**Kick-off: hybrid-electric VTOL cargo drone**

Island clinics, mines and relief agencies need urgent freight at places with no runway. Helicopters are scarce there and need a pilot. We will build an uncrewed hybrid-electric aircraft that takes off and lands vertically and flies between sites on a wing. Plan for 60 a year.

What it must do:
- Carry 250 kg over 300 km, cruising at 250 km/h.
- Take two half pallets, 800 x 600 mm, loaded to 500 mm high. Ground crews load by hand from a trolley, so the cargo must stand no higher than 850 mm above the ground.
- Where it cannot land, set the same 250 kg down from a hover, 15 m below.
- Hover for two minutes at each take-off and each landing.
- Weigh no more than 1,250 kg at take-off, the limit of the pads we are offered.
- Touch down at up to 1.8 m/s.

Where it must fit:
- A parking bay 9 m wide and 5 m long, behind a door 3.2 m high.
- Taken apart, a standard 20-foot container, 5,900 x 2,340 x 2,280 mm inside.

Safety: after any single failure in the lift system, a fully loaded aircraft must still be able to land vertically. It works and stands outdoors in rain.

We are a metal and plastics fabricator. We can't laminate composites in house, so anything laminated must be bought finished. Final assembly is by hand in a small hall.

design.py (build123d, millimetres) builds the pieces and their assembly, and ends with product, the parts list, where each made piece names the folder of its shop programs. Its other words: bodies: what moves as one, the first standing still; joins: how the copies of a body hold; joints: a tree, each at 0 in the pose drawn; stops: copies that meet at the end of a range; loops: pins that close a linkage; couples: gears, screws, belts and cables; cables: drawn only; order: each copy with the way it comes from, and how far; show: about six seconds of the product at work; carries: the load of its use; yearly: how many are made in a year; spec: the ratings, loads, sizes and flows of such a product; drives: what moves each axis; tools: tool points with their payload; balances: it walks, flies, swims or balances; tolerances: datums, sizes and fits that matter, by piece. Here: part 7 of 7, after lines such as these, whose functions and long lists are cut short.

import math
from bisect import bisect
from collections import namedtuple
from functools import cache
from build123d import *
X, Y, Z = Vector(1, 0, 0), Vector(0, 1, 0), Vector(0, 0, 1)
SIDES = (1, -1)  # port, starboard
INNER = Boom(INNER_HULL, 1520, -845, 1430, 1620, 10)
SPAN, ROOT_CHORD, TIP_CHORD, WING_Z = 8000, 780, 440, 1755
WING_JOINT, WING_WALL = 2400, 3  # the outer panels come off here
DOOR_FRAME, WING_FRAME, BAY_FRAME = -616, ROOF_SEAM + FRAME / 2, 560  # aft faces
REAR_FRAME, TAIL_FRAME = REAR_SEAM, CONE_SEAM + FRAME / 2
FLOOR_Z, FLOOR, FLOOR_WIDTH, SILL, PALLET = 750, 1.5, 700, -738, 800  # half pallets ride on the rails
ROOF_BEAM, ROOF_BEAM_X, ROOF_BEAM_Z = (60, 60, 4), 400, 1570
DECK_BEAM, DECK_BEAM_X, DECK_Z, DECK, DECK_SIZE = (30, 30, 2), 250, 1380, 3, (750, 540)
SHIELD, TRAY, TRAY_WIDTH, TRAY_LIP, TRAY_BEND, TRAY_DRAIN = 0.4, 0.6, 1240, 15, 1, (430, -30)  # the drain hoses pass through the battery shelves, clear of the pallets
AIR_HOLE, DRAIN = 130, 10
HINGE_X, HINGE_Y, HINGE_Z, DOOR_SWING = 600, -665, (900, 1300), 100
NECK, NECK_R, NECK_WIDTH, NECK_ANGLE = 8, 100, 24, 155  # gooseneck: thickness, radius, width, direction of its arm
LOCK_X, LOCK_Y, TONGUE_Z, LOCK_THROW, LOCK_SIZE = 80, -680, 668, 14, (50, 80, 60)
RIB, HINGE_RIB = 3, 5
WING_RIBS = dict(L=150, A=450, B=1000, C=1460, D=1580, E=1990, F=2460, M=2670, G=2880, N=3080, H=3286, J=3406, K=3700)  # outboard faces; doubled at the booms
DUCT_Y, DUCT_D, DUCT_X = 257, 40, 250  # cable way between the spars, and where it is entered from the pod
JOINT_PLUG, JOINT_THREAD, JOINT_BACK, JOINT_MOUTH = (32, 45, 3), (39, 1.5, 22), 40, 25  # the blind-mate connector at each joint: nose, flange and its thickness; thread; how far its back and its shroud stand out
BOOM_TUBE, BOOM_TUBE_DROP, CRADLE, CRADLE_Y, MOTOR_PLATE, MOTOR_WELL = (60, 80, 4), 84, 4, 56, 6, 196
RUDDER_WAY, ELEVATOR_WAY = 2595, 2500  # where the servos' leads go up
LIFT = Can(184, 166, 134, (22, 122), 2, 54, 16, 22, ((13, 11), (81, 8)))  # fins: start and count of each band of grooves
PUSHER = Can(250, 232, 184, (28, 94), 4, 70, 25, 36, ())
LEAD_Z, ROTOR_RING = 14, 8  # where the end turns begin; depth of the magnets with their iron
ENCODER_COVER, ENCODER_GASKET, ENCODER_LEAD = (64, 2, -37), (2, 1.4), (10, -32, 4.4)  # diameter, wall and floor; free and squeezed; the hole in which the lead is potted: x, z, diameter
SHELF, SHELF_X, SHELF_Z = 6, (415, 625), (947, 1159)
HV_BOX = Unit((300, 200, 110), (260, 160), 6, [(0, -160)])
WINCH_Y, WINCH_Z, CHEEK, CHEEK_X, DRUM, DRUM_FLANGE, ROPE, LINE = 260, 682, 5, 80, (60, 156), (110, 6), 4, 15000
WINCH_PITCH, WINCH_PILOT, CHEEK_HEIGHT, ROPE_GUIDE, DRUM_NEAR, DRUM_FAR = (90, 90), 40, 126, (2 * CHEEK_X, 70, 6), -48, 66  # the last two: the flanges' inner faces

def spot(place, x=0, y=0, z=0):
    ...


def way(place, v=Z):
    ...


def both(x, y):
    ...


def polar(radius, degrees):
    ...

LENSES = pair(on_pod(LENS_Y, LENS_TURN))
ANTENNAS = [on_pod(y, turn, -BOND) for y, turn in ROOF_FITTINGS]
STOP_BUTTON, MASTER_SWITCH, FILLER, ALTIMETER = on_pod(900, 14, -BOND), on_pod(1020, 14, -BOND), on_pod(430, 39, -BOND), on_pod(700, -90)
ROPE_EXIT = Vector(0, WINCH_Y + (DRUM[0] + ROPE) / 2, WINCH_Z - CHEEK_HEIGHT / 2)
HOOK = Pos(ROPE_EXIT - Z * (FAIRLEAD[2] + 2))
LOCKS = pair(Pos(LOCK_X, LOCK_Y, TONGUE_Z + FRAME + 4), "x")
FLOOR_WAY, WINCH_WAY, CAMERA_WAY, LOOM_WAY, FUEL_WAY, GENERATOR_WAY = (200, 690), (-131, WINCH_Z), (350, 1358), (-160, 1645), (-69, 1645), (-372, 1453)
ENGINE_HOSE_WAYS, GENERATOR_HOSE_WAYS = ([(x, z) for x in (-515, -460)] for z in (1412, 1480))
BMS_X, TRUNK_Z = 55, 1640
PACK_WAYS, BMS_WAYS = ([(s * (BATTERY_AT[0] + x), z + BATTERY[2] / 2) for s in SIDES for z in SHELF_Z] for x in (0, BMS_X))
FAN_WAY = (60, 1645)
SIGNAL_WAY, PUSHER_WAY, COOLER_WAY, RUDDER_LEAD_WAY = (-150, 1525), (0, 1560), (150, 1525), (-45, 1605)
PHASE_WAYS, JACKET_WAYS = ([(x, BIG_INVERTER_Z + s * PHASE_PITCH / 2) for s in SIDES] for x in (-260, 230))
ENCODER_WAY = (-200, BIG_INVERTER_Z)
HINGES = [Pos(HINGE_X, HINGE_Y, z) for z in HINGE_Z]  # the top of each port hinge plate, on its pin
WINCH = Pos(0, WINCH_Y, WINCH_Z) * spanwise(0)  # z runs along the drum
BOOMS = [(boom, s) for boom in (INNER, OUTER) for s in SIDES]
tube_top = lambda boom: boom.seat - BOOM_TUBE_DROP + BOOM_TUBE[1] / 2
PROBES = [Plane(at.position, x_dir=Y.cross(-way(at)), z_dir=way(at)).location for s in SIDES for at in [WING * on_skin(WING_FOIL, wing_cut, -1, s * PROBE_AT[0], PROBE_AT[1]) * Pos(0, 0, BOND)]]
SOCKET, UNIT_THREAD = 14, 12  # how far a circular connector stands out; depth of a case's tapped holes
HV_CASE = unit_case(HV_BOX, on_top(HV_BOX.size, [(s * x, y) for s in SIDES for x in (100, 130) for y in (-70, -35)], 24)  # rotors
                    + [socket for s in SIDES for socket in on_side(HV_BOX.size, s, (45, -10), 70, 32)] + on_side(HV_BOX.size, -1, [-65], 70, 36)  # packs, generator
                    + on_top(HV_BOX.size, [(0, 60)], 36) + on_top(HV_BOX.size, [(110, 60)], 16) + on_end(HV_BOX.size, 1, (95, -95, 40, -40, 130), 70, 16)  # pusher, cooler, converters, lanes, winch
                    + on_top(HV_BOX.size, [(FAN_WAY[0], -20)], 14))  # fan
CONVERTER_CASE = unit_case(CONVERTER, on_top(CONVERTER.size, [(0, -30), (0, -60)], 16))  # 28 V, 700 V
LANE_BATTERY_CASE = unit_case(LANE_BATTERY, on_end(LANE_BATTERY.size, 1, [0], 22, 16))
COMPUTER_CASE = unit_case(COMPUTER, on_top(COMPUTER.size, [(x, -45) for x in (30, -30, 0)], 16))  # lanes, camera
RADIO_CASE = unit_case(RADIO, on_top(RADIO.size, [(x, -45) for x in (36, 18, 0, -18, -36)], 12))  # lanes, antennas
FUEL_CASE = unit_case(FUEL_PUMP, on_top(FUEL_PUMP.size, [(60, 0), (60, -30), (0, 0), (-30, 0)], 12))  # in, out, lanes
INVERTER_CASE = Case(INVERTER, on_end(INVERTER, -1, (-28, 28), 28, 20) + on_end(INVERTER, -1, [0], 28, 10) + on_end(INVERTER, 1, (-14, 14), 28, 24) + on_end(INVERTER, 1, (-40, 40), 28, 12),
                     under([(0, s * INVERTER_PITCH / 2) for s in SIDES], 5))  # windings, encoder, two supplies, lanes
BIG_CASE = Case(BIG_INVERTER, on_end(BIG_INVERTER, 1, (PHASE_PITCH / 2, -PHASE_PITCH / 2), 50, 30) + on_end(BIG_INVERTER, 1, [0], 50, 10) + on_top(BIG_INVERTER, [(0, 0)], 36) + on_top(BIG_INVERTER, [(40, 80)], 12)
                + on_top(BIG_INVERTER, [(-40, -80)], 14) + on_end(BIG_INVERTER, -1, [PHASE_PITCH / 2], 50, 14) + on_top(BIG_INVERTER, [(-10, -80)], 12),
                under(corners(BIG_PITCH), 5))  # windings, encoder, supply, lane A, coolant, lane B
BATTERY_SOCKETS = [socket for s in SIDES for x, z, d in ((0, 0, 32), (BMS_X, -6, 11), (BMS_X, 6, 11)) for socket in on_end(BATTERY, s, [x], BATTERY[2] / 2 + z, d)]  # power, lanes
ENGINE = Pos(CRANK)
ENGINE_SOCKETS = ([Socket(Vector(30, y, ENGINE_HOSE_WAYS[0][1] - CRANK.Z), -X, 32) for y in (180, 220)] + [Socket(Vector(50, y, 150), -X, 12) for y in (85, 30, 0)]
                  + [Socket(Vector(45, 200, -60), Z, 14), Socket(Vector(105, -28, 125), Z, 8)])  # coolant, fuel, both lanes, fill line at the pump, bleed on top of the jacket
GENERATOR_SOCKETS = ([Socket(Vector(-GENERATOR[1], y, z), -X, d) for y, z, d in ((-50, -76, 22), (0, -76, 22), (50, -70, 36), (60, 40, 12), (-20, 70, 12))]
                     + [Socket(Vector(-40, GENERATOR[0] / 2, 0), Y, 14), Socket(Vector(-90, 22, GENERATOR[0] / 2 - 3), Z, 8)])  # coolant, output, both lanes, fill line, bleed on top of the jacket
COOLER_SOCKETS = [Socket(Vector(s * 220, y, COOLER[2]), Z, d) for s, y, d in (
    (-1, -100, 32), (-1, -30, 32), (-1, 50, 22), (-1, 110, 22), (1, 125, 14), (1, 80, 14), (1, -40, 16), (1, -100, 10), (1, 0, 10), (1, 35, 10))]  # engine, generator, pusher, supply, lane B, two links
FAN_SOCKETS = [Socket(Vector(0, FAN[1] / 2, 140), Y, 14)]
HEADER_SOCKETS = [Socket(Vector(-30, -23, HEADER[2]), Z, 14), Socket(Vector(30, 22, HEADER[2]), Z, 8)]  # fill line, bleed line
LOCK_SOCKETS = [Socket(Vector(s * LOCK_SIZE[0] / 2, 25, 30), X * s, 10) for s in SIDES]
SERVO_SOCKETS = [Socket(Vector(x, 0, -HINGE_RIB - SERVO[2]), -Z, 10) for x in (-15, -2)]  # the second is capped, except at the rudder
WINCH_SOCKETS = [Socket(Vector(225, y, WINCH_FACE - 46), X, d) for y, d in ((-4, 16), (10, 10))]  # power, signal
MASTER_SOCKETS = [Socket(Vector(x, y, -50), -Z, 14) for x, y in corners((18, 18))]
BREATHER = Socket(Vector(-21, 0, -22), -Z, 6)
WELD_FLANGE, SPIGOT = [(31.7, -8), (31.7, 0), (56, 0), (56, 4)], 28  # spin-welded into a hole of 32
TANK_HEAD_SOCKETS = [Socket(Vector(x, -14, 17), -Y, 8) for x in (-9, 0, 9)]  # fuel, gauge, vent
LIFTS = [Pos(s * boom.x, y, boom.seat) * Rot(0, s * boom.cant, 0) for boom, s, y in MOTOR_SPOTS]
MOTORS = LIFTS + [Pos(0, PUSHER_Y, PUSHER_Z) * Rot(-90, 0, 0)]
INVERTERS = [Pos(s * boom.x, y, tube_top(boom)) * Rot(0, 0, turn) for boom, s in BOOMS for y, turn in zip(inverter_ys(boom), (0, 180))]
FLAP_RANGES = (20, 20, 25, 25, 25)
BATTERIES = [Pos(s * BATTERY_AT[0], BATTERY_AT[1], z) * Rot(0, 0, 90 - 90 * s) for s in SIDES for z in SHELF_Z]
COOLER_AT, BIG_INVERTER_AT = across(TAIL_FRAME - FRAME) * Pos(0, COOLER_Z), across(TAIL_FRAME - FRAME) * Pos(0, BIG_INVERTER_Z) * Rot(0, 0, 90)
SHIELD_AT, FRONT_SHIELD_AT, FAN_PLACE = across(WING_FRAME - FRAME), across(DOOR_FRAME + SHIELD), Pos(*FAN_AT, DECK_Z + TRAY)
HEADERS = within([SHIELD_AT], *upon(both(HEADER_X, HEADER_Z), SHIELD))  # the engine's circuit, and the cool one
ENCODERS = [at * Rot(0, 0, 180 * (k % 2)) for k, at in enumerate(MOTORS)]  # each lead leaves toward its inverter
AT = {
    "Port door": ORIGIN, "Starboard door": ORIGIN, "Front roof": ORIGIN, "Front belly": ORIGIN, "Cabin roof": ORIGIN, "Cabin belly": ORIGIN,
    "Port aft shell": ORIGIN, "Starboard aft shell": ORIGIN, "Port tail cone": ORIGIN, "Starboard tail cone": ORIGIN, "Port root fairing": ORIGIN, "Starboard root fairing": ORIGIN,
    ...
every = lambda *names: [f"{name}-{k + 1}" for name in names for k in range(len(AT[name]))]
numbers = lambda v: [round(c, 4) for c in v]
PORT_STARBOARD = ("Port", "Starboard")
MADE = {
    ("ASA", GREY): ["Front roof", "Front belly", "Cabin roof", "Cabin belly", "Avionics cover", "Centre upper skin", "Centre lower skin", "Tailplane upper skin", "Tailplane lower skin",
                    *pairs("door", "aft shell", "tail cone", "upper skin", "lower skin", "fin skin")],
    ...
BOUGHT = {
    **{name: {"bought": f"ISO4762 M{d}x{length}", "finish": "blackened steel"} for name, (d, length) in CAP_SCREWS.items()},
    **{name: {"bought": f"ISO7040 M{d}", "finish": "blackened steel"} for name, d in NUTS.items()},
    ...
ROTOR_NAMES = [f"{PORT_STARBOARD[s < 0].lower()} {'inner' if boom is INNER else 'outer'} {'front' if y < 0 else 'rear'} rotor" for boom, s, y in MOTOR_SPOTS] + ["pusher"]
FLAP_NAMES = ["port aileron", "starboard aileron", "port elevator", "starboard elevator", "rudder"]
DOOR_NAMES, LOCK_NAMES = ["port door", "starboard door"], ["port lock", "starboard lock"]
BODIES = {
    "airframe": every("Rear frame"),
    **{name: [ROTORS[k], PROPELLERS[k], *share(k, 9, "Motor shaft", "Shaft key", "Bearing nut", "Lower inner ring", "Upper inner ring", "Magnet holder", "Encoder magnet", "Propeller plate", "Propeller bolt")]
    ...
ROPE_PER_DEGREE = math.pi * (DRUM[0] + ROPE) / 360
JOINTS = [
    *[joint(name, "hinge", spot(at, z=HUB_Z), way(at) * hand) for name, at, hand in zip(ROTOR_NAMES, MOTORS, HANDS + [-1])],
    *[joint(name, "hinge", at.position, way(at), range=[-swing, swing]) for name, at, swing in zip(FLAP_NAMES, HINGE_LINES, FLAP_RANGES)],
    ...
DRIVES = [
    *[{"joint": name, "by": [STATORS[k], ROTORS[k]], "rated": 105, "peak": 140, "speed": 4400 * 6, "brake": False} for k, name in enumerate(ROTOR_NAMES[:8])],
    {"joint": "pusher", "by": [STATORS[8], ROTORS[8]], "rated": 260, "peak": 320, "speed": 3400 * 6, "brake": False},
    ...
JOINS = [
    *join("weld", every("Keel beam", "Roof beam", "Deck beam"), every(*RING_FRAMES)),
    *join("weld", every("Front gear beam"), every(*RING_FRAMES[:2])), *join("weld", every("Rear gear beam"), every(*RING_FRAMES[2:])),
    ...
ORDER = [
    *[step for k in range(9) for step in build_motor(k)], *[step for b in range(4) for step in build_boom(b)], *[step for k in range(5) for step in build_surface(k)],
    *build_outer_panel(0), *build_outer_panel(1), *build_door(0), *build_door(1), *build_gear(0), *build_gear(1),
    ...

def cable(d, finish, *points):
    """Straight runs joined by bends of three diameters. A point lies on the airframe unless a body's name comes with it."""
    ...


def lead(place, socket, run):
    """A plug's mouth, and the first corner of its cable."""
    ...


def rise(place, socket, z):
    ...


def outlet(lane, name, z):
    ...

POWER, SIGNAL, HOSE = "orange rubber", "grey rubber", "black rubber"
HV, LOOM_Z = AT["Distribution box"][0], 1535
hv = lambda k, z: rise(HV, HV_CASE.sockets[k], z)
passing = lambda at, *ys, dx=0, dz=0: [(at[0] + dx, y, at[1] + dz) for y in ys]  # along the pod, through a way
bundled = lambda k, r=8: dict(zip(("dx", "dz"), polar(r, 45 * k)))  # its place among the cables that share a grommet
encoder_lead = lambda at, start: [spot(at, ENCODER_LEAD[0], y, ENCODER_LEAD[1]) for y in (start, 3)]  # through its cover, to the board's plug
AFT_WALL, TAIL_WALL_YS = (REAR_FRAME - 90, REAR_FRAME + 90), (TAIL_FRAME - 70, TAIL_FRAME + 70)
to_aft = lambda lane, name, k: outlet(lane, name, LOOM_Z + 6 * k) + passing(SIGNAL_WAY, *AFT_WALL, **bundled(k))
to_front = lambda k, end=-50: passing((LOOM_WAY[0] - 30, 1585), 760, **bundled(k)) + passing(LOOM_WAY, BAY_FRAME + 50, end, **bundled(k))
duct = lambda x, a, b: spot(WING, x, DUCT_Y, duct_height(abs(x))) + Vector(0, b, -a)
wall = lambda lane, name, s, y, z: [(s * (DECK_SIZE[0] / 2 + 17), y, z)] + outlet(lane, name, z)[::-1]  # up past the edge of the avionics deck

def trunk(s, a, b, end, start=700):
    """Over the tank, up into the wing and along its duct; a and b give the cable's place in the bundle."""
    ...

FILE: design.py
def boom_cables(b):
    (boom, s), (front, rear), sockets = BOOMS[b], INVERTERS[2 * b:2 * b + 2], INVERTER_CASE.sockets
    x, z, low = s * boom.x, tube_top(boom) + 28, 1 if boom is INNER else -1

    def feed(d, finish, source, a, b, start, *onward):
        """To an outer boom it is two cables, which end in the connector at the wing's joint."""
        drop = [duct(s * (boom.x - a), a, b), (x - s * a, DUCT_Y + b, z), *onward]
        if boom is INNER:
            return [cable(d, finish, *source, *trunk(s, a, b, boom.x - a, start), *drop[1:])]
        stations = (WING_RIBS["F"] - HINGE_RIB + JOINT_BACK, WING_RIBS["M"] + 30, WING_RIBS["G"] - 40)
        return [cable(d, finish, *source, *trunk(s, a, b, WING_JOINT - JOINT_BACK, start)), cable(d, finish, *[duct(s * station, a, b) for station in stations], *drop)]

    def supply(b, *onward):
        source = hv(4 * (s < 0) + 2 * (b < 0) + (low > 0), TRUNK_Z + b)
        return feed(13, POWER, source, 7.5 * low, b, source[0].Y, *onward)

    def logic(lane, *onward):
        source = outlet(lane, f"{PORT_STARBOARD[s < 0].lower()} {'inner' if boom is INNER else 'outer'} boom", 1584 + 6 * (2 * b + lane))
        return feed(5, SIGNAL, source, 16 * low, 6 * lane - 3, 700, *onward)

    cables = [
        *supply(-7.5, (x - 62, 205, z), (x - 40, 60, z), *lead(front, sockets[3], 80)[::-1]),
        *supply(7.5, (x - 58, 310, z), (x - 18, 400, z), *lead(rear, sockets[4], 80)[::-1]),
        cable(13, POWER, *lead(front, sockets[4], 80), (x + 36, 40, z + 14), (x + 36, 290, z + 14), (x + 8, 400, z + 14), *lead(rear, sockets[3], 80)[::-1]),
        *logic(0, (x + 54, 215, z), (x + 50, 60, z), *lead(front, sockets[6], 80)[::-1]),
        *logic(1, (x + 50, 310, z), (x + 26, 400, z), *lead(rear, sockets[5], 80)[::-1]),
        cable(6, SIGNAL, *lead(front, sockets[5], 80), (x - 32, -150, z + 16), (x - 32, 330, z + 16), (x - 20, 480, z + 16), *lead(rear, sockets[6], 80)[::-1]),
    ]
    for inverter, motor, encoder, toward in zip((front, rear), LIFTS[2 * b:], ENCODERS[2 * b:], (1, -1)):
        y = motor.position.Y
        for socket in sockets[:2]:
            side = toward * math.copysign(1, socket.at.X)
            cables.append(cable(13, POWER, *lead(inverter, socket, 46), (x + side * 66, y + toward * 105, boom.seat - 56), *[spot(motor, side * LIFT.lead_r, 0, z) for z in (-54, LEAD_Z)]))
        cables.append(cable(4, SIGNAL, *lead(inverter, sockets[2], 40), (x, y + toward * 90, boom.seat - 27), (x, y + toward * (CRADLE_Y + 2), boom.seat - 27), *encoder_lead(encoder, 42)))
    return cables


def pack_cables(k):
    """Lane A comes to the lower pack and lane B to the upper one; a link takes each on to the other."""
    s, packs, sockets, name = SIDES[k], BATTERIES[2 * k:2 * k + 2], BATTERY_SOCKETS[3 * k:3 * k + 3], f"{PORT_STARBOARD[k].lower()} packs"
    box = lambda j: lead(HV, HV_CASE.sockets[8 + 2 * k + j], SHELF_X[0] - HV_BOX.size[0] / 2 - SOCKET)
    cables = [cable(6, SIGNAL, *lead(packs[0], sockets[2], 130), *lead(packs[1], sockets[1], 130)[::-1])]
    for j, (_, z) in enumerate(PACK_WAYS[:2]):
        up = wall(j, name, s, 780 + 15 * j, 1500 + 8 * j)
        cables += [cable(23, POWER, *lead(packs[j], sockets[0], 180), (s * 425, 500, z), (s * 425, box(j)[1].Y, z), *box(j)[::-1]),  # both stay outside the pallets
                   cable(5, SIGNAL, *lead(packs[j], sockets[1 + j], 130), (s * 450, 500, z - 50), (s * 450, up[0][1], z - 50), *up)]
    return cables


def side_cables(k):
    s, door, hinge, camera_way = SIDES[k], DOOR_NAMES[k], HINGES[1].position, both(*CAMERA_WAY)[k]
    neck = lambda r, angle: (door, Vector(s * (hinge.X + polar(r, angle).X), hinge.Y + polar(r, angle).Y, hinge.Z + NECK + 4))
    servo = lambda f, run: lead(AT["Servo case"][f], SERVO_SOCKETS[0], run)
    return [
        cable(5, SIGNAL, *outlet(k, "aileron", 1620), *trunk(s, 0, 16, 2080), *servo(k, 60)[::-1]),
        cable(5, SIGNAL, *outlet(k, "probe", 1590), *trunk(s, 0, -16, 2080), spot(PROBES[k], z=-50), spot(PROBES[k], z=-15)),
        cable(5, SIGNAL, *to_aft(k, "elevator", 4 * k), *passing(SIGNAL_WAY, *TAIL_WALL_YS, **bundled(4 * k)), (6 * s - 140, 2250, 1300), (4 * s, 2400, 1300), (4 * s, ELEVATOR_WAY, 1300),
              (4 * s, ELEVATOR_WAY, 2728), (4 * s, 2645, 2728), *servo(2 + k, 30)[::-1]),
        cable(4, SIGNAL, (door, spot(LENSES[k], z=-50)), (door, spot(LENSES[k], z=-110)), (door, Vector(s * 480, -900, hinge.Z)), neck(NECK_R, 245), neck(NECK_R, 205), neck(NECK_R, 160), neck(14, 155),
              (s * (hinge.X - 14), hinge.Y + 5, CAMERA_WAY[1]), *passing(camera_way, hinge.Y + 5, 900), (s * 395, 945, CAMERA_WAY[1]), (s * 395, 950, 1515),
              *rise(AT["Flight computer"][2 * (1 - k)], COMPUTER_CASE.sockets[2], 1515)[::-1]),
        cable(5, SIGNAL, *lead(LOCKS[k], LOCK_SOCKETS[k], FLOOR_WAY[0] - LOCK_X - 39), (s * FLOOR_WAY[0], DOOR_FRAME + 40, FLOOR_WAY[1]), (s * FLOOR_WAY[0], 640, FLOOR_WAY[1]), (s * 260, 800, 668),
              (s * SHELF_X[0], 880, 680), (s * SHELF_X[0], 900, 1520), *outlet(k, "lock", 1520)[::-1]),
        cable(23, POWER, *lead(BIG_INVERTER_AT, BIG_CASE.sockets[k], 130), *passing(PHASE_WAYS[k], TAIL_WALL_YS[1] + 50), *[spot(MOTORS[8], s * PUSHER.lead_r, 0, z) for z in ((-290, -422)[k], LEAD_Z)]),
    ]


def lane_cables(k):
    """What each lane has for itself, on the avionics deck and to the two switches on the pod's side."""
    s, converter, z = SIDES[k], AT["Converter"][k], 1472 + 8 * k
    pole = lambda j: (lambda out: out + [(out[1].X - 50, out[1].Y, 1490 + 20 * k + 10 * j)])(lead(MASTER_SWITCH, MASTER_SOCKETS[2 * k + j], 64 - 14 * k))
    return [
        cable(6, POWER, *lead(HV, HV_CASE.sockets[15 + k], 22), (s * 315, 830, 1475), (s * 315, 900, 1485), *rise(converter, CONVERTER_CASE.sockets[1], 1485)[::-1]),
        cable(9, SIGNAL, *rise(converter, CONVERTER_CASE.sockets[0], 1500), *outlet(k, "converter", 1500)[::-1]),
        cable(9, SIGNAL, *lead(AT["Lane battery"][k], LANE_BATTERY_CASE.sockets[0], 45), (s * 310, 803, 1490 + 20 * k), *pole(0)[::-1]),
        cable(9, SIGNAL, *pole(1), *outlet(k, "battery", 1500 + 20 * k)[::-1]),
        cable(5, SIGNAL, spot(STOP_BUTTON, 0, -4 * s, -45), spot(STOP_BUTTON, 0, -4 * s, -160), (450, 915 + 8 * k, z + 10), *outlet(k, "stop button", z + 10)[::-1]),
        cable(5, SIGNAL, *lead(HV, HV_CASE.sockets[17 + k], 22), *outlet(k, "contactors", 1453)[::-1]),
        cable(5, SIGNAL, *outlet(k, "pumps", 1570 + 8 * k), *to_front(5 + k), *rise(AT["Fuel pump"][0], FUEL_CASE.sockets[2 + k], 1600)[::-1]),
        cable(5, SIGNAL, *outlet(k, "engine or generator", 1555 + 8 * k), *to_front(4 * k), *lead(ENGINE, (ENGINE_SOCKETS, GENERATOR_SOCKETS)[k][3], 60 - 20 * k)[::-1]),
        cable(5, SIGNAL, *outlet(k, "radio", z - 10), *rise(AT["Radio"][0], RADIO_CASE.sockets[k], z - 10)[::-1]),
        *[cable(5, SIGNAL, *outlet(k, f"computer {j + 1}", z), *rise(at, COMPUTER_CASE.sockets[k], z)[::-1]) for j, at in enumerate(AT["Flight computer"])],
    ]


def coolant_hoses(k):
    """Out and back: the engine's circuit, and the cool one that serves generator and pusher. The pusher is fed at its lower port, so that the flow carries its air on to the generator's bleed."""
    def aft(d, socket, at, inlet, *round_the_brace):
        start = lead(ENGINE, socket, spot(ENGINE, *socket.at).X - SOCKET - at[0])
        return cable(d, HOSE, *start, *passing(at, -60, REAR_FRAME + 130), *round_the_brace, *lead(COOLER_AT, inlet, 150)[::-1])

    feed = lead(BIG_INVERTER_AT, BIG_CASE.sockets[6], 96) if k == 0 else lead(COOLER_AT, COOLER_SOCKETS[5], 100) + passing(JACKET_WAYS[1], 1764)
    port = lambda x, r, z: spot(MOTORS[8], x, -SIDES[k] * r, z)
    return [aft(30, ENGINE_SOCKETS[k], ENGINE_HOSE_WAYS[k], COOLER_SOCKETS[k]), aft(20, GENERATOR_SOCKETS[k], GENERATOR_HOSE_WAYS[k], COOLER_SOCKETS[2 + k], (-290 + 30 * k, 1470 - 40 * k, 1440)),
            cable(12, HOSE, *feed, *passing(JACKET_WAYS[k], TAIL_WALL_YS[1]), port(50, 25, -368), port(50, 45, -150), *[port(0, PUSHER.lead_r, z) for z in (-60, LEAD_Z)])]


def header_hoses(k):
    """A fill line down from the tank, and a bleed line that rises all the way to it."""
    fill, bleed = (ENGINE_SOCKETS, GENERATOR_SOCKETS)[k][5:]
    foot, top = lead(ENGINE, fill, 60), lead(HEADERS[k], HEADER_SOCKETS[0], 60)
    return [cable(12, HOSE, *foot, (foot[1].X, foot[1].Y, top[1].Z - 20), *top[::-1]), cable(6, HOSE, *rise(ENGINE, bleed, 1745), *lead(HEADERS[k], HEADER_SOCKETS[1], 40)[::-1])]


TANK_HEAD = AT["Tank head"][0]
# Rails
#   700 V, 490 A in hover and 800 A peak: four 5 kWh packs (85 A each in hover, 160 A peak, two-core 25 mm2) and the generator (155 A, two-core 35 mm2), joined in the distribution box.
#   28 V, in two lanes, A and B, that share no fuse, relay or CAN bus; either flies and lands the aircraft alone, on 22 A. Each has a 30 A converter on the 700 V rail, a battery
#   through its pole of the master switch, and a safety board with one fused outlet for each cable. An outlet's cable has 28 V, its return and a CAN pair.
#   Starting: the master switch wakes computers and packs from the lane batteries; the packs precharge the 700 V rail and close; then the converters take over and charge the batteries.
# Loads
#   Lift motors: each has its inverter in the boom, with a channel for each winding; one three-core cable a winding, with its thermistor's pair. Two two-core 10 mm2 cables feed a boom (60 A in hover, 100 A peak),
#   to the outer ones through the connector at the wing's joint. Each feeds one channel of both its inverters, the far one through a four-core 6 mm2 link. So one fault leaves every rotor 1,230 N:
#   the aircraft keeps 1,290 kg of trimmed lift without a channel or winding, and 1,210 kg without a cable or fuse. The channels run without a sensor; the encoder, whose lead goes to that inverter, only parks the blades.
#   Without one whole rotor (a broken blade or bearing) it holds 995 kg, so with more than 125 kg of cargo it then lands on its wing.
#   The rotor's wash cools the fins of can and inverter. A take-off or a landing hovers for two minutes, four at the most; the inverters cut back at 150 C in a winding. The pusher runs all the way, so it is liquid-cooled.
#   Pusher: its inverter (130 A in cruise, 175 A peak, two-core 35 mm2), two winding cables (three-core 16 mm2) and the encoder lead.
#   Winch (2 A, with its own drive and brake), cooler (5 A), bay fan (0.3 A) and converters: fused 700 V outlets.
#   On both lanes, through diodes in each unit: the lift inverters' logic, the packs' BMS and contactors, the box's contactors, the fuel pumps, the three computers and the radio;
#   engine and generator, and pusher inverter and cooler (lane A comes to the first of each pair and B to the second, and a link takes each on to the other); the rudder (B by way of the cooler).
#   On one lane each: aileron and elevator servos (2 A, 4.3 A peak), locks and pitot probes, port on A and starboard on B; altimeter on A; winch and fuel gauge on B.
#   The cameras hang on two computers, the antennas on the radio.
#   Stop button: each of its two contacts holds one board's relay, which feeds that lane's front row. Pressed, it opens packs and box and takes power from every drive but the locks; one broken loop stops nothing that lifts, generates or pushes.
# The 700 V rail floats, and its cables' screens bond each case to the frame. Cable clips, hose clips and the edging of the large holes are left out
CABLES = [
    *[c for b in range(4) for c in boom_cables(b)], *[c for k in (0, 1) for c in pack_cables(k) + side_cables(k) + lane_cables(k) + coolant_hoses(k) + header_hoses(k)],
    cable(12, HOSE, *lead(COOLER_AT, COOLER_SOCKETS[4], 60), *lead(BIG_INVERTER_AT, BIG_CASE.sockets[5], 110)[::-1]),
    cable(26, POWER, *lead(ENGINE, GENERATOR_SOCKETS[2], 84), *passing(GENERATOR_WAY, -110), *lead(HV, HV_CASE.sockets[12], 208)[::-1]),
    cable(26, POWER, *hv(13, 1615), *passing(PUSHER_WAY, *AFT_WALL), *lead(BIG_INVERTER_AT, BIG_CASE.sockets[3], 200)[::-1]),
    cable(8, POWER, *hv(14, 1560), *passing(COOLER_WAY, *AFT_WALL), *lead(COOLER_AT, COOLER_SOCKETS[6], 200)[::-1]),
    cable(4, SIGNAL, *lead(BIG_INVERTER_AT, BIG_CASE.sockets[2], 66), *passing(ENCODER_WAY, 2360), spot(MOTORS[8], -40, 30, -210), spot(MOTORS[8], -40, 30, -130),
          spot(MOTORS[8], ENCODER_LEAD[0], 50, -80), *encoder_lead(ENCODERS[8], 50)),
    cable(5, SIGNAL, *to_aft(0, "rudder or winch", 2), *passing(SIGNAL_WAY, *TAIL_WALL_YS, **bundled(2)), (-130, 2350, 1600), *passing(RUDDER_LEAD_WAY, 2470, RUDDER_WAY),
          *lead(AT["Servo case"][4], SERVO_SOCKETS[0], 125)[::-1]),
    cable(5, SIGNAL, *to_aft(0, "pusher or cooler", 7), *lead(BIG_INVERTER_AT, BIG_CASE.sockets[4], 200)[::-1]),
    cable(5, SIGNAL, *to_aft(1, "pusher or cooler", 6), *lead(COOLER_AT, COOLER_SOCKETS[7], 200)[::-1]),
    cable(6, SIGNAL, *lead(COOLER_AT, COOLER_SOCKETS[8], 110), *lead(BIG_INVERTER_AT, BIG_CASE.sockets[7], 160)[::-1]),
    cable(5, SIGNAL, *lead(COOLER_AT, COOLER_SOCKETS[9], 30), (270, 1834, 1260), (270, 1850, 1440), *passing(COOLER_WAY, TAIL_WALL_YS[0] + 20, TAIL_WALL_YS[1]), (130, 2350, 1600),
          *passing(RUDDER_LEAD_WAY, 2440, RUDDER_WAY - 12, dz=6), (0, RUDDER_WAY - 6, 1630), (0, RUDDER_WAY - 6, 1675), *lead(AT["Servo case"][4], SERVO_SOCKETS[1], 20)[::-1]),
    cable(6, SIGNAL, *lead(ENGINE, ENGINE_SOCKETS[4], 60), (-200, -450, 1710), (-334, -440, 1700), *lead(ENGINE, GENERATOR_SOCKETS[4], 40)[::-1]),
    cable(6, POWER, *hv(20, FAN_WAY[1]), *passing(FAN_WAY, -60), (470, -270, FAN_WAY[1]), *lead(FAN_PLACE, FAN_SOCKETS[0], 60)[::-1]),
    *[cable(DRAIN, HOSE, (x, y, DECK_Z), (x, y, 630)) for x, y in both(*TRAY_DRAIN)],
    *[cable(4, HOSE, spot(at, z=-20), spot(at, z=-110), *to_front(3 - k)[::-1], *rise(AT["Radio"][0], RADIO_CASE.sockets[2 + k], 1550)[::-1]) for k, at in enumerate(ANTENNAS)],
    cable(8, POWER, *lead(WINCH, WINCH_SOCKETS[0], 140), (-131, 700, 664), (455, 830, 675), (455, 850, 1453), *lead(HV, HV_CASE.sockets[19], 30)[::-1]),
    cable(5, SIGNAL, *lead(WINCH, WINCH_SOCKETS[1], 15), *passing(WINCH_WAY, BAY_FRAME - 25, 700, dz=6), (-260, 760, 675), (-425, 820, 680), (-425, 830, 1515), *outlet(1, "rudder or winch", 1515)[::-1]),
    cable(5, SIGNAL, spot(ALTIMETER, z=-50), spot(ALTIMETER, z=-80), (432, 790, 680), (432, 810, 1526), *outlet(0, "altimeter or gauge", 1526)[::-1]),
    cable(5, SIGNAL, *outlet(1, "altimeter or gauge", 1580), *to_front(7, 95), *lead(TANK_HEAD, TANK_HEAD_SOCKETS[1], 35)[::-1]),
    cable(32, HOSE, spot(FILLER, z=-50), spot(FILLER, z=-130), spot(AT["Filler spigot"][0], z=SPIGOT)),
    cable(8, HOSE, *lead(TANK_HEAD, TANK_HEAD_SOCKETS[2], 50), (300, 80, 1630), (358, 300, 1630), (358, 400, 1520), *lead(FILLER, BREATHER, 36)[::-1]),
    cable(3, "green rubber", spot(FILLER, 21, 0, -22), spot(FILLER, 21, 0, -50), (ROOF_BEAM_X + ROOF_BEAM[0] / 2, 470, ROOF_BEAM_Z)),  # bonds the filler to the frame
    cable(10, HOSE, *lead(TANK_HEAD, TANK_HEAD_SOCKETS[0], 40), *passing(FUEL_WAY, 40, -60), *rise(AT["Fuel pump"][0], FUEL_CASE.sockets[0], 1600)[::-1]),
    cable(10, HOSE, *rise(AT["Fuel pump"][0], FUEL_CASE.sockets[1], 1560), (-204, -230, 1710), *lead(ENGINE, ENGINE_SOCKETS[2], 130)[::-1]),
    {"d": ROPE, "finish": "white rope", "through": [[body, numbers(at), numbers(-Z)] for body, at in (("airframe", ROPE_EXIT + Z * CHEEK_HEIGHT / 2), ("airframe", ROPE_EXIT), ("hook", HOOK.position))]},
]

lifting = lambda degrees: {name: degrees for name in ROTOR_NAMES[:8]}
steering = lambda share: {name: share * swing for name, swing in zip(FLAP_NAMES, FLAP_RANGES)}
product = {
    "name": "U250 hybrid-electric VTOL cargo drone",
    "yearly": 60,
    "balances": True,
    "pieces": {**{name: {"folder": name.lower().replace(" ", "_").replace("-", "_"), "material": material, "finish": finish} for (material, finish), names in MADE.items() for name in names}, **BOUGHT},
    "bodies": BODIES,
    "joins": JOINS,
    "tolerances": {"together": [["Tail horn", "Elevator"], ["Tail horn", "Rudder"]]},
    "joints": JOINTS,
    "stops": [{"joint": name, "at": angle, "between": [f"Gooseneck-{2 * k + 1}", f"Stop pin-{4 * k + j + 1}"]} for k, name in enumerate(DOOR_NAMES) for j, angle in enumerate((0, DOOR_SWING))],
    "loops": [{"between": [f"{name} rod", name], "at": numbers(at.position), "axis": numbers(way(at))} for name, at in zip(FLAP_NAMES, AT["Horn pivot"])],
    "couples": [{"follows": "hook", "drive": "winch", "ratio": round(ROPE_PER_DEGREE, 4), "drum": "Winch drum-1"}],  # the ratio of the first of the rope's three layers
    "drives": DRIVES,
    "tools": [{"on": "Cargo floor-1", "at": [0, 0, FLOOR_Z + FLOOR], "payload_kg": 250}],  # cargo centred here brings the centre of gravity between the rotors
    "carries": [{"on": every("Cargo rail"), "newtons": 2450}],
    "cables": CABLES,
    "order": ORDER,
    "show": [
        {"move": {name: LOCK_THROW for name in LOCK_NAMES}, "seconds": 0.2},
        {"move": {name: 90 for name in DOOR_NAMES}, "seconds": 1},
        {"move": {name: 0 for name in DOOR_NAMES}, "seconds": 0.9},
        {"move": {name: 0 for name in LOCK_NAMES}, "seconds": 0.2},
        {"move": {**lifting(720), "winch": 720}, "seconds": 1.2, "steady": True},
        {"move": {**lifting(1440), "winch": 0, "pusher": 360, **steering(0.8)}, "seconds": 1.2, "steady": True},
        {"move": {**lifting(1800), "pusher": 1080, **steering(-0.8)}, "seconds": 1, "steady": True},
        {"move": {"pusher": 1440, **steering(0)}, "seconds": 0.5, "steady": True},
    ],
    "spec": {"size": [SPAN, None, None], "grams": 695000, "volts": 700},
}
